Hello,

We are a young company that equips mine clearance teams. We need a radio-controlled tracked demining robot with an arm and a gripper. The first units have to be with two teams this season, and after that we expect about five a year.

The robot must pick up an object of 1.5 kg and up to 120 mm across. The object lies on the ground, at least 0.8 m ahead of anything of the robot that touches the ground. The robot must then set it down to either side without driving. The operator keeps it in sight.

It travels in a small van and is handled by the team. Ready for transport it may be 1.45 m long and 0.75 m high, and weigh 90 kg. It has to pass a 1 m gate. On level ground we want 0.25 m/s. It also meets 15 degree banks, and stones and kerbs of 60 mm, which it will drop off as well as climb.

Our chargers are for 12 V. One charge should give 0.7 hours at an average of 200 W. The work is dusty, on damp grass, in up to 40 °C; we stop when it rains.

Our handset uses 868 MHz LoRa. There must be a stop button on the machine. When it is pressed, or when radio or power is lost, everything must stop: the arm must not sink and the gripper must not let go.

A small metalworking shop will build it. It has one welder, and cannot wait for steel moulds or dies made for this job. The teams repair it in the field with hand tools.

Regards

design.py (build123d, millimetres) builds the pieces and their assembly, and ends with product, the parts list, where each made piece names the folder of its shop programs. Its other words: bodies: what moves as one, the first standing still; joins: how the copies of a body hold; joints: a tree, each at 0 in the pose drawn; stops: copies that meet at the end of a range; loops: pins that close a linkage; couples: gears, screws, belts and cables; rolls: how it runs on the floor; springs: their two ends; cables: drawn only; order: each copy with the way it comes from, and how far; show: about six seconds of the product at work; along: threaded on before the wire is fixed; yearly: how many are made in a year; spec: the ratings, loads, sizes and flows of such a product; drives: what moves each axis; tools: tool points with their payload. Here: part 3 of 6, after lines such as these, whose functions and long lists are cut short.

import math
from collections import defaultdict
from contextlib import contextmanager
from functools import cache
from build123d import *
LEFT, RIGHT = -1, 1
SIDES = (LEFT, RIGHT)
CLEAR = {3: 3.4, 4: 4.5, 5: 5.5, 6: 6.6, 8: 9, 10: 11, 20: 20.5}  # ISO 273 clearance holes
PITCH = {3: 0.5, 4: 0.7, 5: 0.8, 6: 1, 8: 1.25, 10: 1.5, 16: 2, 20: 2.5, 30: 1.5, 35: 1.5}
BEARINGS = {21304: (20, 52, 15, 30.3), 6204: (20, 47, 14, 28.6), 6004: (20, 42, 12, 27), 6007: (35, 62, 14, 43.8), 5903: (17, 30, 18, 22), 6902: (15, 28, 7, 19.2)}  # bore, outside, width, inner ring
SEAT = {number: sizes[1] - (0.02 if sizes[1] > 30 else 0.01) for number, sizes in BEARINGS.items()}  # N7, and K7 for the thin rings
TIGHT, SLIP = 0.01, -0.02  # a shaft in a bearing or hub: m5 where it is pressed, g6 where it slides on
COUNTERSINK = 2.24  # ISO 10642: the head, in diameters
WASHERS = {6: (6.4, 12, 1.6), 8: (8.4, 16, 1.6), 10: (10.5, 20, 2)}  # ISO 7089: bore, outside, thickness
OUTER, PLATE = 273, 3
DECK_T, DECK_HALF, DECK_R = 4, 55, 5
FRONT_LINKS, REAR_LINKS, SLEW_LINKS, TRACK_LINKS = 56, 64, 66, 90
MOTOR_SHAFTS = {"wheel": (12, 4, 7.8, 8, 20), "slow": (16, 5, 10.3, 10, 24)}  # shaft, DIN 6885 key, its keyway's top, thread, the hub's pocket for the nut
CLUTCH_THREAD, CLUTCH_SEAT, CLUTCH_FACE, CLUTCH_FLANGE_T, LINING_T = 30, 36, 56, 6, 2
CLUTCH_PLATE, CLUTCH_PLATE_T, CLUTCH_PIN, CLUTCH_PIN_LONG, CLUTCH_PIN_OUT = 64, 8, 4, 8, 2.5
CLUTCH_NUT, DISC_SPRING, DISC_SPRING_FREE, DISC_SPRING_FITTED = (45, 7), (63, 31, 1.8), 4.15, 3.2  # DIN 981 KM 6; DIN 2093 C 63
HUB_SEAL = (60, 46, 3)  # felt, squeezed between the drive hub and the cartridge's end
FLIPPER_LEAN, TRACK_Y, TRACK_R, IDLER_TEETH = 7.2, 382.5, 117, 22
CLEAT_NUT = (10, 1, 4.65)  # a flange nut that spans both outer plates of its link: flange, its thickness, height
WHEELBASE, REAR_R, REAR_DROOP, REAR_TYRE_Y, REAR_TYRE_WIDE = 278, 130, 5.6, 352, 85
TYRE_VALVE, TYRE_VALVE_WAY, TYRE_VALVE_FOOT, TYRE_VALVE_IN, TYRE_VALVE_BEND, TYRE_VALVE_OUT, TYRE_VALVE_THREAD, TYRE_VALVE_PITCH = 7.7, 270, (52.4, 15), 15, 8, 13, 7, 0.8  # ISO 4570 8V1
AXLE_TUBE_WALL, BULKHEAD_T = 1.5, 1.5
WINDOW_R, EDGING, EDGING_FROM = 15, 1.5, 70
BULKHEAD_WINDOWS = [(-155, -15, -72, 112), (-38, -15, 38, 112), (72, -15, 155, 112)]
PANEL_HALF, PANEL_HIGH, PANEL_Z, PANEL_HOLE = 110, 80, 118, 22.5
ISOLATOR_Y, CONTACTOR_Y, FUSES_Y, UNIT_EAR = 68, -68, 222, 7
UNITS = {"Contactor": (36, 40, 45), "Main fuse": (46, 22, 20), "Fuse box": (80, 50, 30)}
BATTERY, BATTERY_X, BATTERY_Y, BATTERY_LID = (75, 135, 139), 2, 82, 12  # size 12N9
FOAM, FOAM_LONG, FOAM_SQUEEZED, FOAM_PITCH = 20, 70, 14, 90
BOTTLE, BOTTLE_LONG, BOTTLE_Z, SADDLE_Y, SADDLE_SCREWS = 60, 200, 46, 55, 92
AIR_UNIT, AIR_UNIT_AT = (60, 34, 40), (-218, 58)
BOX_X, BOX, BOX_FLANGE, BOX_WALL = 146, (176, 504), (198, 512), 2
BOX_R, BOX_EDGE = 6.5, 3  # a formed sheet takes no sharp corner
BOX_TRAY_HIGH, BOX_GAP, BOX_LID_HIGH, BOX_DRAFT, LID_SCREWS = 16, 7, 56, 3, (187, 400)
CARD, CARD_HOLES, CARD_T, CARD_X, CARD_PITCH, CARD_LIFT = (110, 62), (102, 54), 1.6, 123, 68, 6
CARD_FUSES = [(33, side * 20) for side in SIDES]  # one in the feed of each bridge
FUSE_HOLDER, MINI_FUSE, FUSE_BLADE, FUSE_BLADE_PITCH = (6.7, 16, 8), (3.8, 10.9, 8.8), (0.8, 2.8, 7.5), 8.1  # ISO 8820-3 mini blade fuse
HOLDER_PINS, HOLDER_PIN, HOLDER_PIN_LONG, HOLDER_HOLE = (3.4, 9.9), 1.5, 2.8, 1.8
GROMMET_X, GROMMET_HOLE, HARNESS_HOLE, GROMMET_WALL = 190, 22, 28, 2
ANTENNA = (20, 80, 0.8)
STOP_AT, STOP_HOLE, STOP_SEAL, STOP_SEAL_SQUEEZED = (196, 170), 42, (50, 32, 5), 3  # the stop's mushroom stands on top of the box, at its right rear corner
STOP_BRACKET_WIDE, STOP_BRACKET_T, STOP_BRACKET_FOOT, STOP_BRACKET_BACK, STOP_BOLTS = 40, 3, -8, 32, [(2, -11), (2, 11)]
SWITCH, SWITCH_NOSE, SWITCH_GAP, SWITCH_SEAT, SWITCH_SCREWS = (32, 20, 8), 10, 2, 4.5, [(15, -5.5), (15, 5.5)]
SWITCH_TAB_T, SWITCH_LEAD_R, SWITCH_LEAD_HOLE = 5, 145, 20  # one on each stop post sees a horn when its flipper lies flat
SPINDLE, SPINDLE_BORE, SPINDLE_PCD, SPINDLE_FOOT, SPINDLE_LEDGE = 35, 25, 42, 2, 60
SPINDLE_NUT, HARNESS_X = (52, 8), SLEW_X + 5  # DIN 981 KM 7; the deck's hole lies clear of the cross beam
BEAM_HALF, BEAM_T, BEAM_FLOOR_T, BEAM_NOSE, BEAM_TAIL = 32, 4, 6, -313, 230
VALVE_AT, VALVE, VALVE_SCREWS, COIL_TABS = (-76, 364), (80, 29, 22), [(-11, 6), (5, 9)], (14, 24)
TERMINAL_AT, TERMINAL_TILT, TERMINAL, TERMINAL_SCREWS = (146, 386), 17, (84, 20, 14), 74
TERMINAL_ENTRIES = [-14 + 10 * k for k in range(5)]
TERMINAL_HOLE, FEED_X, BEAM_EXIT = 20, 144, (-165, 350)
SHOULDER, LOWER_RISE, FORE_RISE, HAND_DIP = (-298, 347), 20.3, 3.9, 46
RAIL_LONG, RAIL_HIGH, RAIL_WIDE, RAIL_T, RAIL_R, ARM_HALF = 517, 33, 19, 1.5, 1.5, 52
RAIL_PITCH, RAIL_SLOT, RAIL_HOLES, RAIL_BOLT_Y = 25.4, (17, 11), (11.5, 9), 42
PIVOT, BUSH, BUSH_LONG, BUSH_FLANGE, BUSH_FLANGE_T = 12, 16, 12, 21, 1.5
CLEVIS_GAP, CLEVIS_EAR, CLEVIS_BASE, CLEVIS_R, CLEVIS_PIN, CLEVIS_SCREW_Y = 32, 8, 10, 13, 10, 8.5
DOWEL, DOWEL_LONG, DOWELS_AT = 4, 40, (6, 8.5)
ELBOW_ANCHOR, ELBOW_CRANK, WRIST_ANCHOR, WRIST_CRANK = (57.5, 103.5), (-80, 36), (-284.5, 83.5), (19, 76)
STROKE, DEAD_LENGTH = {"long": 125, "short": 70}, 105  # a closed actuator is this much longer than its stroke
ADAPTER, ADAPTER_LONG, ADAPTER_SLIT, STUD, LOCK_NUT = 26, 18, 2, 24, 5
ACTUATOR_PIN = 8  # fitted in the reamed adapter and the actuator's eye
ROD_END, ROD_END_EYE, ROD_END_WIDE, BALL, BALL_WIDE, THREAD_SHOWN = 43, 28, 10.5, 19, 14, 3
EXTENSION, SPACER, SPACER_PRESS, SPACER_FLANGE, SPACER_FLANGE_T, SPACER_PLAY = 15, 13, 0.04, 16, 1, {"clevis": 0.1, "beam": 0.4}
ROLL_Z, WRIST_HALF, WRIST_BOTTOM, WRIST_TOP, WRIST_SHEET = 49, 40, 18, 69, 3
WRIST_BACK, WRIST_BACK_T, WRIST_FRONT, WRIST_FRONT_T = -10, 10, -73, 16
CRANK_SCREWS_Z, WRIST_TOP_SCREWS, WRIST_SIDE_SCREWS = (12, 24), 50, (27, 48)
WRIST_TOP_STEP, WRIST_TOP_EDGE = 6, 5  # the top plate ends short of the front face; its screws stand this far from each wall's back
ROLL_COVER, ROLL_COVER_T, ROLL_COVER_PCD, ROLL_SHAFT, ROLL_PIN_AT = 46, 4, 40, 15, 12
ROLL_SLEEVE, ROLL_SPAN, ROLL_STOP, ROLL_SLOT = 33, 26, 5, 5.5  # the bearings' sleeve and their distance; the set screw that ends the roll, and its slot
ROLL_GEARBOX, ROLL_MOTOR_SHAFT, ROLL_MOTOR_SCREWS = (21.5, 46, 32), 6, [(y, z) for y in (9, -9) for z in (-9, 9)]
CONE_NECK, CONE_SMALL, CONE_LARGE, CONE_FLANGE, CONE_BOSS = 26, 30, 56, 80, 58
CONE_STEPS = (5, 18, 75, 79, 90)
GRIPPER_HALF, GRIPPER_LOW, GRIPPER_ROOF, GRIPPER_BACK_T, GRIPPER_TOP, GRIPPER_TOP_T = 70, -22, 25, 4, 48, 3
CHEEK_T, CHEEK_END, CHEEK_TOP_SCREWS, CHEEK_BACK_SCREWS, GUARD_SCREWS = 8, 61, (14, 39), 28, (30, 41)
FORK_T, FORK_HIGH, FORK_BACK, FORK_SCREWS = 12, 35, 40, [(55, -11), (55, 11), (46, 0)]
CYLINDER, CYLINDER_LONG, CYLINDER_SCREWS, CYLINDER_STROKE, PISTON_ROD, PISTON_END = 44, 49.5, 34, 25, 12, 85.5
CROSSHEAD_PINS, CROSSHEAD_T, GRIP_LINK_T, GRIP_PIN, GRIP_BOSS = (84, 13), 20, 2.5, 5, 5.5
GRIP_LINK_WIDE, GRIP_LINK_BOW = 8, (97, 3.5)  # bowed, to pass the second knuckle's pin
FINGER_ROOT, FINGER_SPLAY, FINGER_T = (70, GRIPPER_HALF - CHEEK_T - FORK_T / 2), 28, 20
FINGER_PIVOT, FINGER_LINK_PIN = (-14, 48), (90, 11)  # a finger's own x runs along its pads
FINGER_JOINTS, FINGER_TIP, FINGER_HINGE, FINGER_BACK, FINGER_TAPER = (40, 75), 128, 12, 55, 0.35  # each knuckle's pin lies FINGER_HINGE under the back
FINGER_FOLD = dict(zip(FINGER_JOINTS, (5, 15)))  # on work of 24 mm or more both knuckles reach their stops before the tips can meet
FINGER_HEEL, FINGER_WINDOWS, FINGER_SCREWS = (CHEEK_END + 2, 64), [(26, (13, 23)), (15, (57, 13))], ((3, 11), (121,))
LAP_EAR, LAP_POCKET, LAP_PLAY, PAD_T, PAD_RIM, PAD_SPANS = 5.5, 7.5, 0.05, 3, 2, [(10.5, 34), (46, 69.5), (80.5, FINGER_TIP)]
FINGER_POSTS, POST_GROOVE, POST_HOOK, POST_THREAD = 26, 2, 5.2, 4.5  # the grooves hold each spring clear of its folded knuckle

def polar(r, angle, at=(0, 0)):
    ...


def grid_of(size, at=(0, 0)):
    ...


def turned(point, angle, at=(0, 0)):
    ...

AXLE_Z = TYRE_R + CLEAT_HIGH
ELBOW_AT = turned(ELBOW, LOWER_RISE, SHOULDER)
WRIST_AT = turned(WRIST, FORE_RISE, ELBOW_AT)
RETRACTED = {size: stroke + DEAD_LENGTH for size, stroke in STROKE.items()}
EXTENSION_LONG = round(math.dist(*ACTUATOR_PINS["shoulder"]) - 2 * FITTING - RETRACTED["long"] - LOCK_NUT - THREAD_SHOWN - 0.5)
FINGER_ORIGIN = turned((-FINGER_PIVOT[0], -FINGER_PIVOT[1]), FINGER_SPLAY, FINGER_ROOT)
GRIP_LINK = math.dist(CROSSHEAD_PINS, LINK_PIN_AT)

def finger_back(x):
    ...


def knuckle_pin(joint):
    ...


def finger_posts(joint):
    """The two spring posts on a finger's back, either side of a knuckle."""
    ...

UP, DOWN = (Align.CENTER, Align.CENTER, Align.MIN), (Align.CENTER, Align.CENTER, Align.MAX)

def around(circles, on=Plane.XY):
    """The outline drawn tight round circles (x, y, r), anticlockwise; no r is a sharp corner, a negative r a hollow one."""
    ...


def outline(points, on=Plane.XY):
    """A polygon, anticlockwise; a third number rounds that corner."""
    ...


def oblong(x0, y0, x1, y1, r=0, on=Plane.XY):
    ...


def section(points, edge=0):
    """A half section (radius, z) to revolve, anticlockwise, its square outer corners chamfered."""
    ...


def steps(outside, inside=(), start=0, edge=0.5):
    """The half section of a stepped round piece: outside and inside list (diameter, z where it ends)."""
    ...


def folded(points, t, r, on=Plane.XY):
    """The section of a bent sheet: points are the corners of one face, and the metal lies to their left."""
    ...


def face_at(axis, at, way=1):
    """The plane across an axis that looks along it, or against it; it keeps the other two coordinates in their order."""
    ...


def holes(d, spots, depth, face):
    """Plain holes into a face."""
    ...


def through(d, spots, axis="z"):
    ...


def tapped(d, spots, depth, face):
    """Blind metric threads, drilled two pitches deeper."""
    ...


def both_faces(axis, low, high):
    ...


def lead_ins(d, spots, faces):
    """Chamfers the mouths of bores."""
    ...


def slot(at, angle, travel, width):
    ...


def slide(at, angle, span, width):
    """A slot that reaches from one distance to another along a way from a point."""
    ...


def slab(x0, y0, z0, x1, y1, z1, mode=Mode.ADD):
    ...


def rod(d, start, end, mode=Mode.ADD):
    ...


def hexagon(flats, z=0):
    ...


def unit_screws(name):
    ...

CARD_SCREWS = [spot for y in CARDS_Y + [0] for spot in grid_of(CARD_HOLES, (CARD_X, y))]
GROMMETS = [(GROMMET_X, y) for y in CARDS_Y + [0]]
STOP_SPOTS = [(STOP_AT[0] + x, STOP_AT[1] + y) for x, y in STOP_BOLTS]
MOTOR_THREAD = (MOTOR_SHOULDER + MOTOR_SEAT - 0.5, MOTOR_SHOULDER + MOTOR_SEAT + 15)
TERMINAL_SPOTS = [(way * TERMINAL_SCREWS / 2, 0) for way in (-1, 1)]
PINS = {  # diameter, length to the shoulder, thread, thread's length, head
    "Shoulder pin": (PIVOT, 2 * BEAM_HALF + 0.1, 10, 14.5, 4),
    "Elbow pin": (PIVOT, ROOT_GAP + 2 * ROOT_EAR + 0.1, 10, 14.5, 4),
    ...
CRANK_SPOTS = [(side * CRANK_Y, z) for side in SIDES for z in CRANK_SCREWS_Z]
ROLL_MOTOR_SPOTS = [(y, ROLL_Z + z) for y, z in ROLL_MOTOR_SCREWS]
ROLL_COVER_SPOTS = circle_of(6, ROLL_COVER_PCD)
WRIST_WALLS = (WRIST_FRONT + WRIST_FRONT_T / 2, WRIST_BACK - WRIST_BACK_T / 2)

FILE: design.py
WRIST_TOP_SPOTS = [(x, side * WRIST_TOP_SCREWS / 2) for x in (WRIST_FRONT + WRIST_FRONT_T - WRIST_TOP_EDGE, WRIST_BACK - WRIST_TOP_EDGE) for side in SIDES]
WRIST_SIDE_SPOTS = [(x, z) for x in WRIST_WALLS for z in WRIST_SIDE_SCREWS]
WRIST_SIDE_Y = WRIST_HALF - WRIST_SHEET
ROLL_FRONT_SEAT = ROLL_COVER_T - BEARINGS[6902][2]  # from the wrist's front face, forward
ROLL_REAR_SEAT = ROLL_FRONT_SEAT - ROLL_SPAN
ROLL_SET_SCREW = ROLL_REAR_SEAT + BEARINGS[6902][2] + ROLL_SLOT / 2


def make_wrist_crank():
    with BuildPart() as part:
        extrude(around([(WRIST_BACK + 2, -9, 2), (3, 0, 12), (WRIST_CRANK[0] + 11, WRIST_CRANK[1] + 6, 2), (WRIST_CRANK[0] - 6, WRIST_CRANK[1] + 11, 2), (WRIST_BACK, 30)]), CLEVIS_EAR)
        for d, spot in ((PIVOT, (0, 0)), (SPACER, WRIST_CRANK)):
            through(d, [spot])
            lead_ins(d, [spot], both_faces("z", 0, CLEVIS_EAR))
        tapped(4, [(z, CLEVIS_EAR / 2) for z in CRANK_SCREWS_Z], 11, face_at("x", WRIST_BACK, -1))
    return part.part


def wrist_wall_threads(thick):
    tapped(4, [(side * WRIST_TOP_SCREWS / 2, thick - WRIST_TOP_EDGE) for side in SIDES], 9, face_at("y", WRIST_TOP))
    tapped(4, [(z, thick / 2) for z in WRIST_SIDE_SCREWS], 7, face_at("x", WRIST_SIDE_Y))


def make_wrist_back():
    notch = CLEVIS_GAP / 2
    with BuildPart() as part:
        extrude(outline([(-WRIST_HALF, -6, 1), (-notch, -6, 1), (-notch, WRIST_BOTTOM, 3), (notch, WRIST_BOTTOM, 3), (notch, -6, 1), (WRIST_SIDE_Y, -6, 1), (WRIST_SIDE_Y, WRIST_TOP), (-WRIST_HALF, WRIST_TOP)]), WRIST_BACK_T)
        through(CLEAR[4], CRANK_SPOTS)
        through(CLEAR[3], ROLL_MOTOR_SPOTS)
        wrist_wall_threads(WRIST_BACK_T)
    return part.part


def make_wrist_front():
    with BuildPart() as part:
        slab(-WRIST_HALF, WRIST_BOTTOM, 0, WRIST_SIDE_Y, WRIST_TOP, WRIST_FRONT_T)
        through(ROLL_SLEEVE, [(0, ROLL_Z)])
        lead_ins(ROLL_SLEEVE, [(0, ROLL_Z)], [face_at("z", 0, -1)])
        tapped(3, [(y, ROLL_Z + z) for y, z in ROLL_COVER_SPOTS], 8, face_at("z", 0, -1))
        wrist_wall_threads(WRIST_FRONT_T)
    return part.part


def make_wrist_top():
    with BuildPart() as part:
        extrude(oblong(WRIST_FRONT + WRIST_TOP_STEP, -WRIST_HALF, WRIST_BACK, WRIST_HALF, 1), WRIST_SHEET)
        through(CLEAR[4], WRIST_TOP_SPOTS)
    return part.part


def make_wrist_side():
    with BuildPart() as part:
        extrude(oblong(WRIST_FRONT, WRIST_BOTTOM, WRIST_BACK, WRIST_TOP, 1), WRIST_SHEET)
        through(CLEAR[4], WRIST_SIDE_SPOTS)
    return part.part


def make_roll_cartridge(slotted=True):
    """Holds the two bearings apart. The shaft's set screw swings in its slot, and meets the slot's floor at both ends of the roll."""
    bores = [(SEAT[6902], ROLL_REAR_SEAT + BEARINGS[6902][2]), (24, ROLL_FRONT_SEAT), (SEAT[6902], ROLL_COVER_T)]
    with BuildPart() as part:
        revolve(steps([(ROLL_SLEEVE + SLIP, 0), (ROLL_COVER, ROLL_COVER_T)], bores, ROLL_REAR_SEAT), Axis.Z)
        through(CLEAR[3], [(y, x) for x, y in ROLL_COVER_SPOTS])
        if slotted:
            slab(-ROLL_SLEEVE, -ROLL_SLEEVE, ROLL_SET_SCREW - ROLL_SLOT / 2, ROLL_SLEEVE, ROLL_STOP / 2, ROLL_SET_SCREW + ROLL_SLOT / 2, Mode.SUBTRACT)
    return part.part


def make_roll_shaft():
    """z runs forward from the wrist's front face."""
    start, r = ROLL_REAR_SEAT - 2, ROLL_SHAFT / 2
    with BuildPart() as part:
        revolve(steps([(19, ROLL_REAR_SEAT), (ROLL_SHAFT + SLIP, ROLL_PIN_AT + 10)], [(ROLL_MOTOR_SHAFT, start + 17), (0, ROLL_PIN_AT + 10)], start), Axis.Z)
        through(5.1, [(0, ROLL_PIN_AT)], "y")
        holes(ROLL_STOP, [(0, ROLL_SET_SCREW)], r, face_at("y", -r, -1))
    return part.part


def make_roll_gearbox():
    """x runs rearward from its mounting face."""
    deep, long, high = ROLL_GEARBOX
    with BuildPart() as part:
        extrude(oblong(15 - long, -high / 2, 15, high / 2, 2, Plane.YZ), -deep)
        holes(ROLL_MOTOR_SHAFT + 0.1, [(0, 0)], 10, face_at("x", -deep, -1))
        holes(3, ROLL_MOTOR_SCREWS, 8, face_at("x", 0))
    return part.part


def make_roll_motor():
    deep, long, _ = ROLL_GEARBOX
    end = 15 - long - 17
    with BuildPart() as part:
        extrude(oblong(-deep - 3, -13, -1, 13, 2, Plane.XZ.offset(long - 15)), 17)
        rod(9, (-deep / 2 - 2, end, 0), (-deep / 2 - 2, end - 2, 0))
    return part.part


def make_roll_output():
    deep = ROLL_GEARBOX[0]
    with BuildPart() as part:
        rod(ROLL_MOTOR_SHAFT + SLIP, (9.8 - deep, 0, 0), (-deep - 16, 0, 0))
        slab(-deep - 16, -3, -3, -deep - 2, -2.5, 3, Mode.SUBTRACT)
    return part.part


CYLINDER_SPOTS = grid_of((CYLINDER_SCREWS, CYLINDER_SCREWS))


def make_cone():
    nose, neck, taper, flange, end = CONE_STEPS
    outside = [(9.5, ROLL_COVER_T), (9.5, nose), (CONE_NECK / 2, nose), (CONE_NECK / 2, neck), (CONE_SMALL / 2, neck), (CONE_LARGE / 2, taper), (CONE_FLANGE / 2, taper, 1), (CONE_FLANGE / 2, flange, 1), (CONE_BOSS / 2, flange), (CONE_BOSS / 2, end)]
    inside = [(17, end), (17, end - 38), (ROLL_SHAFT / 2, end - 38), (ROLL_SHAFT / 2, ROLL_COVER_T)]
    with BuildPart() as part:
        revolve(section(outside + inside, 0.5), Axis.Z)
        through(5.1, [(0, ROLL_PIN_AT)], "y")
        tapped(4, CYLINDER_SPOTS, 12, face_at("z", end))
    return part.part


# Gripper: x runs forward from the cone, the roll axis is y = z = 0

CHEEK_Y = GRIPPER_HALF - CHEEK_T / 2
CHEEK_BACK_SPOTS = grid_of((2 * CHEEK_Y, CHEEK_BACK_SCREWS))
CHEEK_TOP_SPOTS = [(x, side * CHEEK_Y) for x in CHEEK_TOP_SCREWS for side in SIDES]


def make_gripper_back():
    with BuildPart() as part:
        extrude(oblong(-GRIPPER_HALF - 1, GRIPPER_LOW - 2, GRIPPER_HALF + 1, GRIPPER_ROOF, 1), GRIPPER_BACK_T)
        through(CLEAR[4], CYLINDER_SPOTS + CHEEK_BACK_SPOTS)
    return part.part


def make_gripper_top():
    with BuildPart() as part:
        extrude(oblong(0, -GRIPPER_HALF - 1, GRIPPER_TOP, GRIPPER_HALF + 1, 2), GRIPPER_TOP_T)
        through(CLEAR[3], CHEEK_TOP_SPOTS)
        through(3, [(x, 0) for x in GUARD_SCREWS])
    return part.part


def make_gripper_cheek():
    with BuildPart() as part:
        extrude(outline([(GRIPPER_BACK_T, GRIPPER_LOW), (CHEEK_END, GRIPPER_LOW, 2), (CHEEK_END, GRIPPER_ROOF, 2), (GRIPPER_BACK_T, GRIPPER_ROOF)]), CHEEK_T / 2, both=True)
        through(CLEAR[3], FORK_SCREWS)
        tapped(3, [(x, 0) for x in CHEEK_TOP_SCREWS], 6, face_at("y", GRIPPER_ROOF))
        tapped(4, [(way * CHEEK_BACK_SCREWS / 2, 0) for way in (-1, 1)], 7, face_at("x", GRIPPER_BACK_T, -1))
    return part.part


def make_finger_fork():
    root, gap = FINGER_ROOT[0], FINGER_T / 2 + 0.2
    half = [(CHEEK_END, gap, 1), (root + 6, gap, 1), (root + 6, FORK_HIGH / 2, 1), (FORK_BACK, FORK_HIGH / 2, 2)]
    with BuildPart() as part:
        extrude(outline([(x, -y, r) for x, y, r in half[::-1]] + half), FORK_T / 2, both=True)
        through(GRIP_PIN, [(root, 0)], "y")
        lead_ins(GRIP_PIN, [(root, 0)], both_faces("y", -FORK_HIGH / 2, FORK_HIGH / 2))
        through(3, FORK_SCREWS)
    return part.part


GUARD_Z, GUARD_T = GRIPPER_ROOF + GRIPPER_TOP_T, 5


def make_palm_guard():
    start, end = GUARD_SCREWS[0] - 7, FINGER_ROOT[0] + 4
    with BuildPart() as part:
        extrude(outline([(start, GUARD_Z), (end - 7, GUARD_Z, 2), (end - 7, 14), (end, 14), (end, GUARD_Z + GUARD_T, 1), (start, GUARD_Z + GUARD_T, 1)]), FORK_T / 2, both=True)
        through(CLEAR[3], [(x, 0) for x in GUARD_SCREWS], "y")
    return part.part


CYLINDER_END = GRIPPER_BACK_T + CYLINDER_LONG
CYLINDER_PORTS = [(GRIPPER_BACK_T + x, 0, -CYLINDER / 2 - 12) for x in (9, CYLINDER_LONG - 9)]

PISTON_FACE = CYLINDER_END - 8.2


def make_cylinder():
    half = CYLINDER / 2
    with BuildPart() as part:
        extrude(oblong(-half, -half, half, half, 4, Plane.YZ.offset(GRIPPER_BACK_T)), CYLINDER_LONG)
        for x, y, z in CYLINDER_PORTS:
            rod(10, (x, y, -half), (x, y, z))
            rod(8, (x, y, z + 6), (x, y + 14, z + 6))  # check valve and its release button
        rod(32, (PISTON_FACE - 8 - CYLINDER_STROKE, 0, 0), (PISTON_FACE, 0, 0), Mode.SUBTRACT)
        holes(PISTON_ROD + 0.1, [(0, 0)], 10, face_at("x", CYLINDER_END))
        through(CLEAR[4], CYLINDER_SPOTS, "x")
        holes(7.6, CYLINDER_SPOTS, 7.5, face_at("x", CYLINDER_END))
    return part.part


def make_piston():
    with BuildPart() as part:
        rod(31.9, (PISTON_FACE - 8, 0, 0), (PISTON_FACE, 0, 0))
        rod(PISTON_ROD, (PISTON_FACE, 0, 0), (PISTON_END, 0, 0))
        holes(6, [(0, 0)], 14, face_at("x", PISTON_END))
    return part.part


CROSSHEAD_FRONT = PISTON_END + 5


def make_crosshead():
    x, y = CROSSHEAD_PINS
    with BuildPart() as part:
        extrude(oblong(x - GRIP_BOSS, -y - GRIP_BOSS, CROSSHEAD_FRONT, y + GRIP_BOSS, 5), CROSSHEAD_T / 2, both=True)
        through(GRIP_PIN, [(x, side * y) for side in SIDES])
        lead_ins(GRIP_PIN, [(x, side * y) for side in SIDES], both_faces("z", -CROSSHEAD_T / 2, CROSSHEAD_T / 2))
        holes(PISTON_ROD + 0.1, [(0, 0)], PISTON_END - x + GRIP_BOSS, face_at("x", x - GRIP_BOSS, -1))
        through(CLEAR[6], [(0, 0)], "x")
    return part.part


def make_gripper_link():
    """Its pull passes the root widely and the knuckles narrowly: it curls the finger round the work, and the pads still press once the tips have met."""
    (x, bow), half, r = GRIP_LINK_BOW, GRIP_LINK_WIDE / 2, 6
    with BuildPart() as part:
        extrude(around([(0, 0, half), (x, -bow, half), (GRIP_LINK, 0, half), (x, half + r - bow, -r)]), GRIP_LINK_T)
        through(GRIP_PIN, [(0, 0), (GRIP_LINK, 0)])
    return part.part


def knuckle_end(joint, front):
    """A segment's end, anticlockwise: a wedge on the pads' side lets the knuckle fold, and the backs butt when it is straight."""
    pin = knuckle_pin(joint)
    wedge = pin[1] * math.tan(math.radians(FINGER_FOLD[joint] / 2))
    return [(joint - wedge, 0), pin, (joint, finger_back(joint))] if front else [(joint, finger_back(joint)), pin, (joint + wedge, 0)]


def half_lap(joint, upper):
    """The ear of a knuckle in one half of the thickness, and the pocket for the other segment's ear."""
    way, pin = 1 if upper else -1, knuckle_pin(joint)
    rod(2 * LAP_POCKET, (*pin, -way * FINGER_T), (*pin, way * LAP_PLAY), Mode.SUBTRACT)
    rod(2 * LAP_EAR, (*pin, way * LAP_PLAY), (*pin, way * FINGER_T / 2))
    through(GRIP_PIN, [pin])
    lead_ins(GRIP_PIN, [pin], [face_at("z", way * FINGER_T / 2, way)])


def on_back(xs):
    return [(x, finger_back(x)) for x in xs]


def post_holes(spots):
    tapped(3, spots, 6, lambda x, y: Plane((x, y, 0), z_dir=(FINGER_TAPER, 1, 0)))


FINGER_FACES = both_faces("z", -FINGER_T / 2, FINGER_T / 2)


def make_finger_base():
    """Its heel stands on the cheek when the finger is open."""
    joint = FINGER_JOINTS[0]
    heel = turned((FINGER_HEEL[0] - FINGER_ORIGIN[0], FINGER_HEEL[1] - FINGER_ORIGIN[1]), -FINGER_SPLAY)
    with BuildPart() as part:
        extrude(around(knuckle_end(joint, True) + [(0, FINGER_BACK), (*heel, FINGER_HEEL[0] - CHEEK_END), (*FINGER_PIVOT, 7), (PAD_SPANS[0][0] - 3, 3, 3)]), FINGER_T / 2, both=True)
        through(GRIP_PIN, [FINGER_PIVOT])
        lead_ins(GRIP_PIN, [FINGER_PIVOT], FINGER_FACES)
        through(FINGER_WINDOWS[0][0], FINGER_WINDOWS[0][1:])
        half_lap(joint, True)
        post_holes(finger_posts(joint)[:1] + on_back(FINGER_SCREWS[0]))
    return part.part


def make_finger_middle():
    first, second = FINGER_JOINTS
    with BuildPart() as part:
        extrude(outline(knuckle_end(first, False) + knuckle_end(second, True)), FINGER_T / 2, both=True)
        through(FINGER_WINDOWS[1][0], FINGER_WINDOWS[1][1:])
        half_lap(first, False)
        half_lap(second, True)
        post_holes([finger_posts(first)[1], finger_posts(second)[0]])
    return part.part


def make_finger_tip():
    joint = FINGER_JOINTS[1]
    with BuildPart() as part:
        extrude(outline(knuckle_end(joint, False) + [(FINGER_TIP, 0), (FINGER_TIP, finger_back(FINGER_TIP), 2)]), FINGER_T / 2, both=True)
        half_lap(joint, False)
        through(GRIP_PIN, [FINGER_LINK_PIN])
        lead_ins(GRIP_PIN, [FINGER_LINK_PIN], FINGER_FACES)
        post_holes(finger_posts(joint)[1:] + on_back(FINGER_SCREWS[1]))
    return part.part


def make_spring_anchor():
    groove, top = (POST_HOOK - 0.5, POST_HOOK + 0.5), POST_HOOK + 2
    with BuildPart() as part:
        revolve(steps([(3, 0), (4, 1), (3, groove[0]), (POST_GROOVE, groove[1]), (5, top)], start=-POST_THREAD, edge=0.3), Axis.Z)
        slab(-3, -0.3, top - 0.7, 3, 0.3, top, Mode.SUBTRACT)
    return part.part


PAD_RIBS = [(k - 2) * FINGER_T / 6 for k in range(5)]


def make_pad(span, ribbed=False):
    with BuildPart() as part:
        extrude(oblong(0, -FINGER_T / 2, span[1] - span[0], FINGER_T / 2, 1), PAD_T)
        for y in PAD_RIBS if ribbed else []:
            slab(PAD_RIM, y - 0.1, PAD_T - 0.3, span[1] - span[0] - PAD_RIM, y + 0.1, PAD_T, Mode.SUBTRACT)
    return part.part


# Control box and bought electrics


def pan(high, inset):
    """The drafted body of the box's halves, its rim at z = 0 and its floor at z = high."""
    with BuildPart() as part:
        extrude(oblong(inset - BOX[0] / 2, inset - BOX[1] / 2, BOX[0] / 2 - inset, BOX[1] / 2 - inset, BOX_R - inset), high - inset, taper=BOX_DRAFT)
        fillet(part.edges().group_by(Axis.Z)[-1], BOX_EDGE - inset)
    return part.part


def make_box_half(high):
    outside, inside = pan(high, 0), pan(high, BOX_WALL)
    with BuildPart() as part:
        add(outside)
        extrude(oblong(-BOX_FLANGE[0] / 2, -BOX_FLANGE[1] / 2, BOX_FLANGE[0] / 2, BOX_FLANGE[1] / 2), BOX_WALL)
        add(inside, mode=Mode.SUBTRACT)
        through(CLEAR[4], grid_of(LID_SCREWS))
        if high == BOX_TRAY_HIGH:
            through(CLEAR[3], [(x - BOX_X, y) for x, y in CARD_SCREWS])
            through(GROMMET_HOLE, [(x - BOX_X, y) for x, y in GROMMETS])
            through(CLEAR[5], [(x - BOX_X, -y) for x, y in STOP_SPOTS])
        else:
            through(STOP_HOLE, [(STOP_AT[0] - BOX_X, STOP_AT[1])])
    return part.part


STOP_BRACKET_HIGH = BOX_TRAY_HIGH + BOX_GAP + BOX_LID_HIGH - 2 * BOX_WALL - STOP_SEAL_SQUEEZED


def make_stop_bracket():
    """Takes a blow on the stop button down to the deck, and lets the lid lift off over the mushroom."""
    with BuildPart() as part:
        extrude(folded([(STOP_BRACKET_FOOT, 0), (STOP_BRACKET_BACK, 0), (STOP_BRACKET_BACK, STOP_BRACKET_HIGH), (0, STOP_BRACKET_HIGH)], STOP_BRACKET_T, STOP_BRACKET_T, Plane.XZ), STOP_BRACKET_WIDE / 2, both=True)
        rod(STOP_SEAL[0], (0, 0, STOP_BRACKET_HIGH - STOP_BRACKET_T), (0, 0, STOP_BRACKET_HIGH))
        holes(PANEL_HOLE, [(0, 0)], STOP_BRACKET_T, face_at("z", STOP_BRACKET_HIGH))
        holes(CLEAR[5], STOP_BOLTS, STOP_BRACKET_T, face_at("z", 0, -1))
    return part.part


def make_board():
    with BuildPart() as part:
        extrude(oblong(-CARD[0] / 2, -CARD[1] / 2, CARD[0] / 2, CARD[1] / 2), CARD_T)
        through(3.2, grid_of(CARD_HOLES))
    return part.part


def make_driver_card():
    with BuildPart() as part:
        add(make_board())
        through(HOLDER_HOLE, [spot for at in CARD_FUSES for spot in grid_of(HOLDER_PINS, at)])
    return part.part


def make_grommet(hole, grip, long=0, lip=1.5):
    """long: how much longer than wide its hole is; lip: the width of the rim that is pushed through."""
    ring = lambda grow, z: Pos(0, 0, z) * slot((0, 0), 0, long, hole + 2 * grow)
    with BuildPart() as part:
        if long:
            extrude(ring(0, 0), grip)
            extrude([ring(1.5, -1.5), ring(1.5, grip)], 1.5)
            extrude(ring(-GROMMET_WALL, -1.5), grip + 3, mode=Mode.SUBTRACT)
        else:
            revolve(steps([(hole + 2 * lip, 0), (hole, grip), (hole + 3, grip + 1.5)], [(hole - 2 * GROMMET_WALL, grip + 1.5)], -1.5, edge=0), Axis.Z)
    return part.part


def make_antenna():
    with BuildPart() as part:
        Box(*ANTENNA, align=UP)
    return part.part


def make_grommet_strip():
    """Lines the upper edge of an outer bulkhead window."""
    x0, z0, x1, z1 = BULKHEAD_WINDOWS[-1]
    window = lambda grow, at: oblong(x0 - grow, z0 - grow, x1 + grow, z1 + grow, WINDOW_R + grow, Plane.XY.offset(at))
    with BuildPart() as part:
        extrude(window(0, 0), BULKHEAD_T)
        extrude([window(EDGING, -EDGING), window(EDGING, BULKHEAD_T)], EDGING)
        extrude(window(-EDGING, 0), 2 * (EDGING + BULKHEAD_T), both=True, mode=Mode.SUBTRACT)
        split(bisect_by=Plane.XZ.offset(-EDGING_FROM), keep=Keep.BOTTOM)
    return part.part


BATTERY_POSTS = [(-26, way * 54) for way in (-1, 1)]


def make_battery():
    with BuildPart() as part:
        extrude(oblong(-BATTERY[0] / 2, -BATTERY[1] / 2, BATTERY[0] / 2, BATTERY[1] / 2, 3), BATTERY[2] - BATTERY_LID)
    return part.part


def make_battery_lid():
    with BuildPart() as part:
        extrude(oblong(-BATTERY[0] / 2, -BATTERY[1] / 2, BATTERY[0] / 2, BATTERY[1] / 2, 3, Plane.XY.offset(BATTERY[2] - BATTERY_LID)), BATTERY_LID)
        fillet(part.edges().group_by(Axis.Z)[-1], 2)
        holes(16, [(x, y) for x, y in BATTERY_POSTS], 8, face_at("z", BATTERY[2]))
        for x, y in BATTERY_POSTS:
            rod(9, (x, y, BATTERY[2] - 8), (x, y, BATTERY[2] - 1))
    return part.part


def make_battery_pad():
    with BuildPart() as part:
        Box(FOAM_LONG, FOAM, FOAM, align=UP)
    return part.part


STANDOFF_STUD, STANDOFF_DEEP = 8, 4.5


def make_standoff():
    with BuildPart() as part:
        extrude(hexagon(5.5), CARD_LIFT)
        rod(3, (0, 0, 0), (0, 0, -STANDOFF_STUD))
        holes(3, [(0, 0)], STANDOFF_DEEP, face_at("z", CARD_LIFT))
    return part.part


def make_control_fuse():
    with BuildPart() as part:
        extrude(oblong(-13, -6, 13, 6, 2, Plane.XY.offset(-20)), 25)
    return part.part


def fuse_blades(z, mode=Mode.ADD):
    with Locations(*[(0, side * FUSE_BLADE_PITCH / 2, z) for side in SIDES]):
        Box(*FUSE_BLADE, align=DOWN, mode=mode)


def make_fuse_holder():
    with BuildPart() as part:
        Box(*FUSE_HOLDER, align=UP)
        fuse_blades(FUSE_HOLDER[2], Mode.SUBTRACT)
        for x, y in grid_of(HOLDER_PINS):
            rod(HOLDER_PIN, (x, y, 0), (x, y, -HOLDER_PIN_LONG))
    return part.part


def make_bridge_fuse():
    with BuildPart() as part:
        Box(*MINI_FUSE, align=UP)
        fuse_blades(0)
    return part.part


def make_panel_switch(mushroom):
    """IEC 60947-5-1 22 mm mounting; the panel's outer face is z = 0."""
    with BuildPart() as part:
        revolve(steps([(20, -14), (22, 0), (30, 6), (16, 14)] + [(40, 26)] * mushroom, start=-45, edge=1.5), Axis.Z)
        if not mushroom:
            slab(-20, -3, 14, 20, 3, 28)
    return part.part


def make_inductive_switch():
    long, wide, high = SWITCH
    with BuildPart() as part:
        extrude(oblong(-SWITCH_NOSE, -wide / 2, long - SWITCH_NOSE, wide / 2, 2), high)
        through(CLEAR[3], SWITCH_SCREWS)
        holes(6, SWITCH_SCREWS, high - SWITCH_SEAT, face_at("z", high))
    return part.part


def make_panel_nut():
    with BuildPart() as part:
        extrude(hexagon(27), 5)
        through(22, [(0, 0)])
    return part.part


def make_flanged_unit(name):
    """A contactor or fuse holder on its two-hole foot."""
    long, wide, high = UNITS[name]
    with BuildPart() as part:
        extrude(slot((0, 0), 0, long + 2 * UNIT_EAR, 2 * UNIT_EAR), 3)
        extrude(oblong(-long / 2, -wide / 2, long / 2, wide / 2, 3), high)
        through(CLEAR[5], unit_screws(name))
    return part.part


def make_terminal_block():
    long, wide, high = TERMINAL
    with BuildPart() as part:
        extrude(oblong(-long / 2, -wide / 2, long / 2, wide / 2, 5), high)
        chamfer(part.edges().group_by(Axis.Z)[-1], 1)
        through(CLEAR[4], TERMINAL_SPOTS)
        holes(7.6, TERMINAL_SPOTS, 6, face_at("z", high))
        extrude([slide((x, -wide / 2), 90, (0, 2), 7.5).moved(Pos(0, 0, 5)) for x in TERMINAL_ENTRIES], high, mode=Mode.SUBTRACT)
        revolve(steps([(TERMINAL_HOLE - 0.4, 0)], [(TERMINAL_HOLE - 3, 0)], -BEAM_T - 1, edge=0), Axis.Z)  # a collar that lines the hole behind it
    return part.part


def make_motor_connector():
    with BuildPart() as part:
        slab(-15, -7, -5, 15, 7, 5)
        slab(-4, -8.5, -6.5, 11, 8.5, 6.5)
        slab(-9, -3, 5, 6, 3, 10)  # latch
    return part.part


def make_arm_connector():
    with BuildPart() as part:
        slab(-12, -5, -4, 12, 5, 4)
        slab(-3, -6, -5, 9, 6, 5)
        slab(-7, -2, 4, 5, 2, 7.5)  # latch
    return part.part


# Air

BOTTLE_OUTLET = BOTTLE_LONG / 2 + 58
AIR_UNIT_PORTS = [(BOTTLE_Z - AIR_UNIT_AT[1], -AIR_UNIT[1] / 2 - 10, BOTTLE / 2), (18, -AIR_UNIT[1] / 2 - 10, BOTTLE / 2)]  # in and out
VALVE_VENT, VALVE_INLET, VALVE_OUTLETS = -8, 8, (-14, 4)
FITTING_HIGH, NIPPLE_HIGH, ELBOW_HIGH, ELBOW_REACH, COLLAR_HIGH = 16, 5, 20, 19, 4
VALVE_PORT, VALVE_ELBOW = VALVE[1] / 2 + FITTING_HIGH, VALVE[1] / 2 + ELBOW_HIGH


def make_air_bottle():
    r, end = BOTTLE / 2, BOTTLE_LONG / 2
    with BuildPart() as part:
        revolve(outline([(0, -end), (r, -end, 14), (r, end - 14, 20), (11, end + 4), (11, end + 14), (16, end + 14), (16, end + 44), (6, end + 44), (6, BOTTLE_OUTLET), (0, BOTTLE_OUTLET)], Plane.XZ), Axis.Z)
    return part.part


def make_air_unit():
    """Relief valve, gauge and dump valve in one block, on a two-hole foot."""
    long, wide, high = AIR_UNIT
    with BuildPart() as part:
        extrude(slot((0, 0), 0, long + 2 * UNIT_EAR, 2 * UNIT_EAR), 3)
        extrude(oblong(-long / 2, -wide / 2, long / 2, wide / 2, 3), high)
        rod(27, (-14, 0, high), (-14, 0, high + 14))  # gauge
        slab(4, -11, high, 28, 11, high + 28)  # coil
        rod(12, (0, wide / 2, high / 2), (0, wide / 2 + 14, high / 2))  # relief valve
        for x, y, z in AIR_UNIT_PORTS:
            rod(11, (x, -wide / 2, z), (x, y, z))
        through(CLEAR[5], [(way * (long / 2 + UNIT_EAR), 0) for way in (-1, 1)])
    return part.part


def make_saddle():
    r, end = BOTTLE / 2, SADDLE_SCREWS / 2 + 8
    with BuildPart() as part:
        extrude(around([(-r - 2, 0), (r + 2, 0), (0, r, r + 2)], Plane.XZ), 10, both=True)
        slab(-end, -10, 0, end, 10, 2)
        extrude(around([(-r, -1), (r, -1), (0, r, r)], Plane.XZ), 10, both=True, mode=Mode.SUBTRACT)
        through(CLEAR[5], [(way * SADDLE_SCREWS / 2, 0) for way in (-1, 1)])
    return part.part


def make_valve():
    with BuildPart() as part:
        Box(*VALVE, align=UP)
        chamfer(part.edges().filter_by(Axis.X), 1)
        seam = 12 - VALVE[0] / 2  # of its end cap
        extrude(oblong(-VALVE[1], -1, VALVE[1], VALVE[2] + 1, 0, Plane.YZ.offset(seam)) - oblong(1 - VALVE[1] / 2, 1, VALVE[1] / 2 - 1, VALVE[2] - 1, 1, Plane.YZ.offset(seam)), 0.6, mode=Mode.SUBTRACT)
        through(CLEAR[4], VALVE_SCREWS)
        holes(7.6, VALVE_SCREWS, 4, face_at("z", VALVE[2]))
    return part.part


def make_valve_coil():
    with BuildPart() as part:
        extrude(oblong(-11, 1, 13, VALVE[2] - 1, 2, Plane.YZ.offset(VALVE[0] / 2)), 33)
        for x in COIL_TABS:
            slab(VALVE[0] / 2 + x - 2, -20, 14, VALVE[0] / 2 + x + 2, -11, 15)
    return part.part


def make_push_fitting():
    """G1/8 to 6 mm tube; it stands on z = 0."""
    with BuildPart() as part:
        extrude(hexagon(12), 10)
        revolve(steps([(11, FITTING_HIGH - COLLAR_HIGH)], start=10), Axis.Z)
    return part.part


def make_elbow_nipple():
    with BuildPart() as part:
        extrude(hexagon(12), NIPPLE_HIGH)
    return part.part


def make_push_elbow():
    """It swivels on its nipple; its mouth looks along +x."""
    with BuildPart() as part:
        revolve(steps([(12, 13), (11, ELBOW_HIGH + 6.5)], start=NIPPLE_HIGH, edge=1), Axis.Z)
        rod(11.6, (-6, 0, ELBOW_HIGH), (ELBOW_REACH - COLLAR_HIGH, 0, ELBOW_HIGH))
    return part.part


def make_release_collar():
    with BuildPart() as part:
        revolve(steps([(9, 1.5), (13, COLLAR_HIGH)], [(6.2, COLLAR_HIGH)]), Axis.Z)
    return part.part


# Standard parts

HEXAGON = {3: (5.5, 2, 2.4, 4), 4: (7, 2.8, 3.2, 5), 5: (8, 3.5, 4.7, 6.2), 6: (10, 4, 5.2, 7), 8: (13, 5.3, 6.8, 9.2), 10: (16, 6.4, 8.4, 11.4), 16: (24, 10, 14.8, 19.6), 20: (30, 12.5, 18, 0)}  # flats, head, nut, lock nut
CAP_HEAD = {3: 5.5, 4: 7, 5: 8.5, 6: 10, 8: 13}
BUTTON_HEAD = {3: 5.7, 4: 7.6, 5: 9.5, 6: 10.5}


def hex_body(d, high):
    flats = HEXAGON[d][0]
    corner, cut = flats * 0.58, flats * 0.062
    extrude(hexagon(flats), high)
    revolve(section([(0, 0), (flats / 2 - 0.02, 0), (corner, cut), (corner, high - cut), (flats / 2 - 0.02, high), (0, high)]), Axis.Z, mode=Mode.INTERSECT)


def make_screw(standard, d, long):
    tip = min(0.12 * d, 0.6)
    with BuildPart() as part:
        if standard == "ISO4017":
            hex_body(d, HEXAGON[d][1])
        elif standard == "ISO4762":
            revolve(section([(0, 0), (CAP_HEAD[d] / 2, 0, 0), (CAP_HEAD[d] / 2, d), (0, d)], d / 10), Axis.Z)
        elif standard == "ISO7380":
            r, high = BUTTON_HEAD[d] / 2, 0.55 * d
            revolve(section([(0, 0), (r, 0), (r, 0.15 * high), (0.9 * r, 0.4 * high), (0.42 * r, high), (0, high)]), Axis.Z)
        elif standard == "ISO10642":
            r = COUNTERSINK * d / 2
            revolve(section([(0, d / 2 - r), (d / 2, d / 2 - r), (r, 0), (0, 0)]), Axis.Z)
        revolve(section([(0, -long), (d / 2, -long, tip), (d / 2, 0), (0, 0)]), Axis.Z)
        socket = {"ISO10642": (0.65 * d, 0), "ISO4762": (0.8 * d, d), "ISO7380": (0.6 * d, 0.55 * d), "ISO4026": (0.5 * d, 0)}.get(standard)
        if socket:
            extrude(hexagon(*socket), -0.45 * d, mode=Mode.SUBTRACT)
    return part.part


def make_nut(standard, d):
    flats, _, high, locking = HEXAGON[d]
    with BuildPart() as part:
        hex_body(d, d / 2 if standard == "ISO4035" else high)
        if standard == "ISO10511":
            revolve(section([(0, high), (0.47 * flats, high), (0.4 * flats, locking), (0, locking)]), Axis.Z)
        through(d, [(0, 0)])
    return part.part


def make_flange_nut(d, flange, thick, high):
    with BuildPart() as part:
        hex_body(d, high)
        Cylinder(flange / 2, thick, align=UP)
        through(d, [(0, 0)])
    return part.part


def make_washer(d):
    bore, outside, thick = WASHERS[d]
    with BuildPart() as part:
        revolve(steps([(outside, thick)], [(bore, thick)], edge=0), Axis.Z)
    return part.part


def make_dowel():
    with BuildPart() as part:
        revolve(steps([(DOWEL, DOWEL_LONG)], [(DOWEL - 1.6, DOWEL_LONG)], edge=0.3), Axis.Z)
    return part.part


def make_parallel_pin(d, long):
    with BuildPart() as part:
        revolve(steps([(d, long)], edge=0.4), Axis.Z)
    return part.part


def make_bearing_ring(number, outer):
    bore, outside, wide, inner = BEARINGS[number]
    with BuildPart() as part:
        revolve(steps([(outside if outer else inner, wide)], [(inner + 0.6 if outer else bore, wide)], edge=0.3), Axis.Z)
    return part.part


# The list of pieces

GREEN, STEEL, SHAFT_STEEL, ALLOY, SHEET_ALLOY, STAINLESS = "#0b7a1c paint", "mild steel S235", "steel C45", "aluminium 6061-T6", "aluminium 5052-H32", "stainless steel 304"
pieces = {}


def made(material, finish, *names):
    for name in names:
        pieces[name] = {"folder": name.lower().replace(" ", "_"), "material": material, "finish": finish}


def bought(what, parts, **more):
    """parts: the name, finish and grams of each part of the unit."""
    for name, (finish, grams) in parts.items():
        pieces[name] = {"bought": what, "finish": finish, "grams": grams, **more}


def thread(d, start, end, male=False, pitch=None):
    return {"male": male, "d": d, "pitch": pitch or PITCH[d], "from": list(start), "to": list(end)}


made(STEEL, GREEN, "Left side plate", "Right side plate", "Front bar", "Cross tube", "Top rail", "Post", "Cross beam", "Turntable deck", "Axle boss", "Frame sleeve", "Slew stop", "Switch tab", "Switch bracket", "Rear plate", "Bulkhead", "Axle tube", "Lifting eye")
made("structural steel S355", GREEN, "Flipper stop")
made(STEEL, "#6b4a36 paint", "Motor shelf")
made(STEEL, "blackened steel", "Large sprocket")
made(STEEL, "zinc steel", "Small sprocket", "Clutch sprocket", "Bolt sleeve", "Stud sleeve")
made("structural steel S355", "zinc steel", "Long pinion hub", "Pressure plate", "Pinion hub", "Short pinion hub")
made(SHEET_ALLOY, "aluminium", "Battery tray", "Battery cradle", "Battery strap", "Rear deck", "Stop bracket", "Outer flipper plate", "Inner flipper plate", "Stop plate", "Stop spacer", "Left rocker", "Right rocker", "Left beam side", "Right beam side", "Beam floor", "Beam gusset")
made("alloy steel 42CrMo4", "blackened steel", "Front shaft")  # quenched and tempered: a drop on one wheel bends it with 480 MPa
made(SHAFT_STEEL, "blackened steel", "Stub axle", "Spindle")
made(SHAFT_STEEL, "zinc steel", "Rod extension")
made("alloy steel 42CrMo4", "zinc steel", "Shoulder pin", "Elbow pin", "Wrist pin", "Clevis pin", "Tail pin", "Actuator pin")  # from bar sold quenched and tempered
made("aluminium 7075-T6", "aluminium", "Adapter", "Tie post")
made(STAINLESS, "stainless steel", "Shaft washer", "Front axle collar", "Rear axle collar", "Bearing sleeve", "Spindle sleeve", "Spindle washer", "Rocker post", "Idler axle", "Ball spacer", "Tail spacer", "Roll shaft")
made(STAINLESS, "stainless steel", "Wrist top", "Wrist side", "Gripper top", "Gripper link")
made(ALLOY, "aluminium", "Axle cartridge", "Cartridge cap", "Drive hub", "Wheel hub", "Inner flipper hub", "Outer flipper hub", "Flipper rib", "Spring post", "Spring seat", "Sprocket carrier", "Turntable housing", "Turntable disc")
made(ALLOY, "aluminium", "Foot block", "Head block", "Knuckle", "Root block", "Nose block", "Riser", "Crush sleeve", "Elbow clevis", "Wrist clevis", "Wrist crank", "Wrist back", "Wrist front", "Roll cartridge")
made(ALLOY, "aluminium", "Gripper back", "Palm guard", "Finger fork", "Crosshead", "Finger base", "Finger middle", "Finger tip")
made(ALLOY, "#4a423e aluminium", "Hub cap", "Foot clevis")
made(ALLOY, "#9c8a78 aluminium", "Sprocket ring", "Gripper cheek")
made(ALLOY, "chrome", "Cone")
made(SHAFT_STEEL, "zinc steel", "Cleat")  # quenched and tempered: a stone under one end bends it with 360 MPa
made("galvanised steel DX51D", "zinc steel", "Lower rail", "Upper rail")
made("phosphor bronze", "bronze", "Bush")
made("acetal (POM)", "#b4d0dc plastic", "Idler")
made("acetal (POM)", "black plastic", "Track skid")
made("spring steel", "blackened steel", "Track spring")
made(STAINLESS, "stainless steel", "Finger spring")
made("rubber", "black rubber", "Pad", "Tip pad")
made("ABS", "#17161c plastic", "Box tray", "Box lid")
made("FR4", "#1c3fb0 plastic", "Driver card", "Controller")
for name, long, grams in (("Finger pin", FINGER_T, 5), ("Link pin", FINGER_T + 2 * GRIP_LINK_T, 6), ("Root pin", FORK_HIGH, 7)):
    bought(f"shoulder screw {GRIP_PIN} x {long:g} with M4 thread, low head, class 12.9, zinc flake coated", {name: ("zinc steel", grams)}, material="steel")
for name, (_, grip, d, long, _) in PINS.items():
    pieces[name]["threads"] = [thread(d, (0, 0, grip + 2 * PITCH[d]), (0, 0, grip + long), True)]
stud = lambda start: thread(10, (0, 0, start + 2 * PITCH[10]), (0, 0, start + STUD), True)
pieces["Adapter"]["threads"] = [stud(ADAPTER_LONG)]
pieces["Rod extension"]["threads"] = [stud(EXTENSION_LONG), thread(10, (0, 0, 0), (0, 0, STUD - 4))]

HAND = {LEFT: "Left", RIGHT: "Right"}

MOTORS = {  # rating, and the grams of gear head and shaft
    "wheel": ("DC motor with self-locking worm gearbox, wiper type, 12 V, 50:1, 55 rpm idle, 6 N m at 6 A, 22 N m stalled at 20 A, holds 30 N m", 420, 100),
    "slow": ("DC motor with self-locking 50:1 worm gearbox and 4:1 planetary stage, 12 V, 14 rpm idle, 21 N m at 6 A, 36 N m at 10 A, holds 80 N m, 16 mm shaft in two ball bearings, Hall encoder", 680, 165),
}


def motor_parts(kind, side):
    return [f"{HAND[side]} {'wheel ' * (kind == 'wheel')}{part}" for part in ("gear head", "motor can", "motor cover", "motor shaft")]


for kind, (rating, head_grams, shaft_grams) in MOTORS.items():
    for side in SIDES:
        head, can, cover, shaft = motor_parts(kind, side)
        bought(f"{rating}, thermal cut-out, {HAND[side].lower()}-hand", {head: ("#8a8078 aluminium", head_grams), can: ("black paint", 680), cover: ("#2a2628 plastic", 50), shaft: ("steel", shaft_grams)})
        pieces[shaft]["threads"] = [thread(MOTOR_SHAFTS[kind][3], (0, 0, MOTOR_THREAD[0]), (0, 0, MOTOR_THREAD[1]), True)]
for name, links in (("Front chain", FRONT_LINKS), ("Rear chain", REAR_LINKS), ("Turntable chain", SLEW_LINKS), ("Track chain", TRACK_LINKS)):
    bought(f"roller chain ISO 606 081, {links} links" + ", with straight outer plates" * (name == "Track chain"), {name: ("#4d3a2c steel" if name == "Track chain" else "blackened steel", round(3.6 * links))}, material="steel")
bought("parallel key DIN 6885 A 6x6x28", {"Key": ("steel", 8)}, material="steel")
bought(f"hexagon flange nut M4, flange {CLEAT_NUT[0]}, class 8, zinc plated", {"Flange nut M4": ("zinc steel", 1.3)}, material="steel", threads=[thread(4, (0, 0, 0), (0, 0, CLEAT_NUT[2]))])
bought(f"spring pin ISO 8752 {DOWEL}x{DOWEL_LONG}", {"Dowel": ("blackened steel", 2.5)}, material="steel")
bought("anchor post for tension springs, grooved, M3, stainless", {"Spring anchor": ("stainless steel", 0.7)}, material="steel", threads=[thread(3, (0, 0, 0), (0, 0, -POST_THREAD), True)])
bought("deep groove ball bearing 6007-2RS, 35 x 62 x 14", {"Bearing 6007 inner ring": ("steel", 55), "Bearing 6007 outer ring": ("steel", 100)}, material="steel")
bought("spherical roller bearing 21304, 20 x 52 x 15, 26 kN static", {"Bearing 21304 inner ring": ("steel", 70), "Bearing 21304 outer ring": ("steel", 95)}, material="steel")
bought(f"self-adhesive felt ring {' x '.join(map(str, HUB_SEAL))}", {"Hub seal": ("#4a4038 plastic", 1)})
bought("combined needle roller and angular contact ball bearing NKIA 5903, 17 x 30 x 18, 14 kN static", {"Bearing 5903 inner ring": ("steel", 19), "Bearing 5903 outer ring": ("steel", 35)}, material="steel")
bought("bearing lock nut DIN 981 KM 7, M35x1.5", {"Spindle nut": ("steel", 60)}, material="steel", threads=[thread(SPINDLE, (0, 0, 0), (0, 0, SPINDLE_NUT[1]))])
bought("bearing lock nut DIN 981 KM 6, M30x1.5", {"Clutch nut": ("steel", 43)}, material="steel", threads=[thread(CLUTCH_THREAD, (0, 0, 0), (0, 0, CLUTCH_NUT[1]))])
bought(f"disc spring DIN 2093 C 63, 63 x 31 x 1.8, {DISC_SPRING_FREE} high when free, 3.2 kN at {DISC_SPRING_FITTED}", {"Disc spring": ("blackened steel", 33)}, material="spring steel")
bought(f"friction lining for a torque limiter, {CLUTCH_FACE} x {CLUTCH_SEAT} x {LINING_T}, organic", {"Clutch lining": ("#4a4038 plastic", 5)})
pieces["Clutch pin"] = {"bought": f"ISO2338 {CLUTCH_PIN}x{CLUTCH_PIN_LONG}", "finish": "steel"}
bought("pressed steel disc rim, 140 mm bed", {"Front rim": ("zinc steel", 420)}, material="steel")
bought("solid tyre 245 x 47, ribbed", {"Front tyre": ("black rubber", 900)}, material="rubber")
bought("split rim 4 inch with hub tube", {"Rear rim": ("#e01414 paint", 510)}, material="steel")
valve_thread = lambda male: [thread(TYRE_VALVE, (0, 0, 0), (0, 0, -TYRE_VALVE_THREAD), male, TYRE_VALVE_PITCH)]
bought("bent tyre valve TR87, with rubber base", {"Tyre valve": ("brass", 9)}, material="brass", threads=valve_thread(True))
bought("dust cap 8V1", {"Tyre valve cap": ("black plastic", 1)}, material="plastic", threads=valve_thread(False))
bought("pneumatic tyre 4.10/3.50-4 with tube", {"Rear tyre": ("black rubber", 750)}, material="rubber")
for size, rating, grams in (("long", "1500 N, 8 mm/s, 4 A", 750), ("short", "750 N, 15 mm/s, 3 A", 630)):
    name = f"{size.capitalize()} actuator"
    bought(f"linear actuator 12 V, {STROKE[size]} mm stroke, {RETRACTED[size]} mm closed, {rating}, self-locking, eyes {ACTUATOR_PIN} H8, with Hall encoder and adjustable limit switches", {f"{name} case": ("aluminium", grams), f"{name} cap": ("#1e1c26 plastic", 15), f"{name} rod": ("aluminium", grams // 6)})
bought("rod end ISO 12240-4 M10", {"Rod end": ("zinc steel", 55), "Rod end race": ("brass", 8), "Rod end ball": ("chrome", 14)})
pieces["Rod end"]["threads"] = [thread(10, (0, 0, ROD_END), (0, 0, ROD_END - 20))]
bought("DC motor with self-locking worm gearbox and Hall encoder, 12 V, 6 rpm, 2 N m, 0.6 A", {"Roll gearbox": ("#d89a4a brass", 90), "Roll motor": ("zinc steel", 70), "Roll output": ("steel", 5)})
pieces["Roll gearbox"]["threads"] = [thread(3, (0, y, z), (-8, y, z)) for y, z in ROLL_MOTOR_SCREWS]
bought("compact double-acting air cylinder, 32 bore, 25 stroke, with M5 push-in throttles and pilot check valves with release buttons", {"Cylinder": ("#202024 aluminium", 190), "Piston": ("chrome", 50)})
pieces["Piston"]["threads"] = [thread(6, (PISTON_END, 0, 0), (PISTON_END - 14, 0, 0))]
bought("4/2 latching solenoid valve G1/8, pulsed in either polarity, 12 V 3 W, with push-in fittings", {"Valve": ("#ecdcc0 paint", 130), "Valve coil": ("black plastic", 50), "Push fitting": ("chrome", 8), "Elbow nipple": ("chrome", 6), "Push elbow": ("black plastic", 4), "Release collar": ("#3c78d8 plastic", 0.4)})
bought("aluminium air bottle 0.4 l, 200 bar, with fill valve, burst disc and 6 bar regulator", {"Air bottle": ("aluminium", 800)}, material="aluminium")
bought("air service block with 8 bar relief valve, gauge and 3/2 dump valve, 12 V 2 W, exhausts when off", {"Air unit": ("aluminium", 240)})
bought("pipe clip DIN 1593, saddle type, 60 mm", {"Saddle": ("zinc steel", 70)}, material="steel")
bought("sealed lead-acid battery 12N9, 12 V 9 Ah", {"Battery": ("#1a1822 plastic", 2850), "Battery lid": ("#a9c4ee plastic", 150)})
bought(f"self-adhesive EPDM foam strip {FOAM} x {FOAM} x {FOAM_LONG}", {"Battery pad": ("black rubber", 4)}, material="foam")
bought(f"self-adhesive EPDM foam ring {' x '.join(map(str, STOP_SEAL))}", {"Stop seal": ("black rubber", 1)}, material="foam")
bought("latching emergency stop button 22 mm, 2 NC, 24 V 3 A", {"Stop button": ("red plastic", 60)}, threads=[thread(22, (0, 0, 0), (0, 0, -14), True, 1)])
bought("battery isolator switch 22 mm, 12 V 150 A", {"Isolator": ("black plastic", 90)}, threads=[thread(22, (0, 0, 0), (0, 0, -14), True, 1)])
bought("panel nut M22x1", {"Panel nut": ("zinc steel", 8)}, threads=[thread(22, (0, 0, 0), (0, 0, 5), pitch=1)])
bought("contactor 12 V coil 4 W, 150 A", {"Contactor": ("black plastic", 190)})
bought("inductive proximity switch, flat, 32 x 20 x 8, 5 mm on all metals, NPN normally open, 10 to 30 V, 15 mA, IP67, with 2 m lead", {"Inductive switch": ("black plastic", 20)})
bought("fuse holder with 125 A MIDI fuse", {"Main fuse": ("black plastic", 50)})
bought("blade fuse box 150 A with negative bus, fuses of 40, 25, 10, 5, 15 and 40 A", {"Fuse box": ("black plastic", 130)})
bought("in-line fuse holder with 3 A blade fuse", {"Control fuse": ("black plastic", 8)})
bought("board-mounted holder for a mini blade fuse, with two push-in contacts, 30 A", {"Fuse holder": ("black plastic", 1.5)})
for amps, colour in {2: "grey", 4: "#f090b0", 5: "#d2a060", 10: "red", 20: "yellow"}.items():
    bought(f"mini blade fuse ISO 8820-3, {amps} A, 32 V", {f"Bridge fuse {amps} A": (f"{colour} plastic", 0.5)})
bought("plug-in terminal block, two decks of 13 coded poles, 8 A, finger-safe", {"Terminal block": ("#b9ccf0 plastic", 40)})
bought("in-line connector, 2 poles of 25 A and 4 for signals, keyed", {"Motor connector": ("white plastic", 8)})
bought("in-line connector, 6 poles, 5 A, keyed and latched", {"Arm connector": ("white plastic", 4)})
bought("self-adhesive flexible antenna 868 MHz, with U.FL lead", {"Antenna": ("black plastic", 2)})
GROMMET_SIZES = {"Grommet": (GROMMET_HOLE, DECK_T), "Deck grommet": (HARNESS_HOLE, DECK_T), "Beam grommet": (HARNESS_HOLE, BEAM_FLOOR_T), "Rail grommet": (RAIL_HOLES[0], RAIL_T), "Plate grommet": (SWITCH_LEAD_HOLE, PLATE)}
for name, (hole, grip) in GROMMET_SIZES.items():
    bought(f"rubber grommet {hole} x {hole - 2 * GROMMET_WALL}, for a {grip} mm wall", {name: ("black rubber", round(hole / 11))}, material="rubber")
bought("rubber grommet strip for 1.5 mm sheet, self-adhesive, 155 long", {"Grommet strip": ("black rubber", 2)}, material="rubber")
bought(f"oblong rubber grommet {RAIL_SLOT[0]} x {RAIL_SLOT[1]}, for a {RAIL_T} mm wall", {"Slot grommet": ("black rubber", 1)}, material="rubber")
bought(f"brass standoff M3 x {CARD_LIFT}, male to female", {"Standoff": ("brass", 1.4)}, material="brass", threads=[thread(3, (0, 0, 0), (0, 0, -STANDOFF_STUD), True), thread(3, (0, 0, CARD_LIFT), (0, 0, CARD_LIFT - STANDOFF_DEEP))])
bought("nylon spacer 4.2 x 8 x 7", {"Lid spacer": ("white plastic", 0.3)}, material="PA6")

STANDARDS = {"cap": ("Cap screw", "ISO4762"), "hex": ("Hex bolt", "ISO4017"), "button": ("Button screw", "ISO7380"), "sunk": ("Countersunk screw", "ISO10642"), "set": ("Set screw", "ISO4026"), "plain": ("Nut", "ISO4032"), "thin": ("Thin nut", "ISO4035"), "lock": ("Lock nut", "ISO10511"), "washer": ("Washer", "ISO7089")}


def standard(kind, size):
    name, number = STANDARDS[kind]
    pieces[f"{name} M{size}"] = {"bought": f"{number} M{size}", "finish": "zinc steel"}
    return f"{name} M{size}"


# Where each copy goes, and in what order
# Screws in tapped holes, plain nuts and thin nuts go in with thread locker, which the joins leave out

places, bodies, joins, order = defaultdict(list), {"frame": []}, [], []
benches = [order]
joints, couples, loops, stops, springs, drives = [], [], [], [], [], []
WORLD = Location()
X, Y, Z = Vector(1, 0, 0), Vector(0, 1, 0), Vector(0, 0, 1)


def link_frame(at, angle):
    return Pos(at[0], 0, at[1]) * Rot(0, -angle, 0)


REAR = link_frame((WHEELBASE, REAR_R), -REAR_DROOP)
FLIPPER = link_frame((0, AXLE_Z), FLIPPER_LEAN)
LOWER, FORE, WRIST_FRAME = link_frame(SHOULDER, LOWER_RISE), link_frame(ELBOW_AT, FORE_RISE), link_frame(WRIST_AT, HAND_DIP)


def stand(origin, z, x=None):
    return Location(Plane(origin, x_dir=x or (X if abs(Vector(z).X) < 0.9 else Y), z_dir=z))


def across(y, at=(0, 0), angle=0, way=LEFT):
    """A place whose z lies across the robot, and whose x lies at an angle in the side view."""
    c, s = polar(1, angle)
    return stand((at[0], y, at[1]), Y * way, (c, 0, s))


def outward(side, y, at=(0, 0), angle=0):
    return across(side * y, at, angle, side)


def inward(side, y, at=(0, 0), angle=0):
    return across(side * y, at, angle, -side)


def flat(side, inner, thick):
    """A plate drawn in the side view, on either side of the robot."""
    return across(side * inner + thick * (side == RIGHT))


def upright(z, spots, way=1):
    return [stand((x, y, z), Z * way) for x, y in spots]


def numbers(vector):
    return [round(v, 5) for v in vector]


def point(frame, *at):
    return numbers((frame * Pos(*at)).position)


def heading(frame, *way):
    return numbers(((frame * Pos(*way)).position - frame.position).normalized())


def place(name, body, spot):
    places[name].append(spot)
    copy = f"{name}-{len(places[name])}"
    bodies.setdefault(body, []).append(copy)
    return copy


def put(copies, way, travel, *then):
    """way and travel lead out from the copies' place; then lists further moves."""
    route = {"path": [numbers(move) for move in (Vector(way) * travel, *then)]} if then else {"from": numbers(way), "travel": travel}
    benches[-1].append({"put": copies, **route})
    return copies
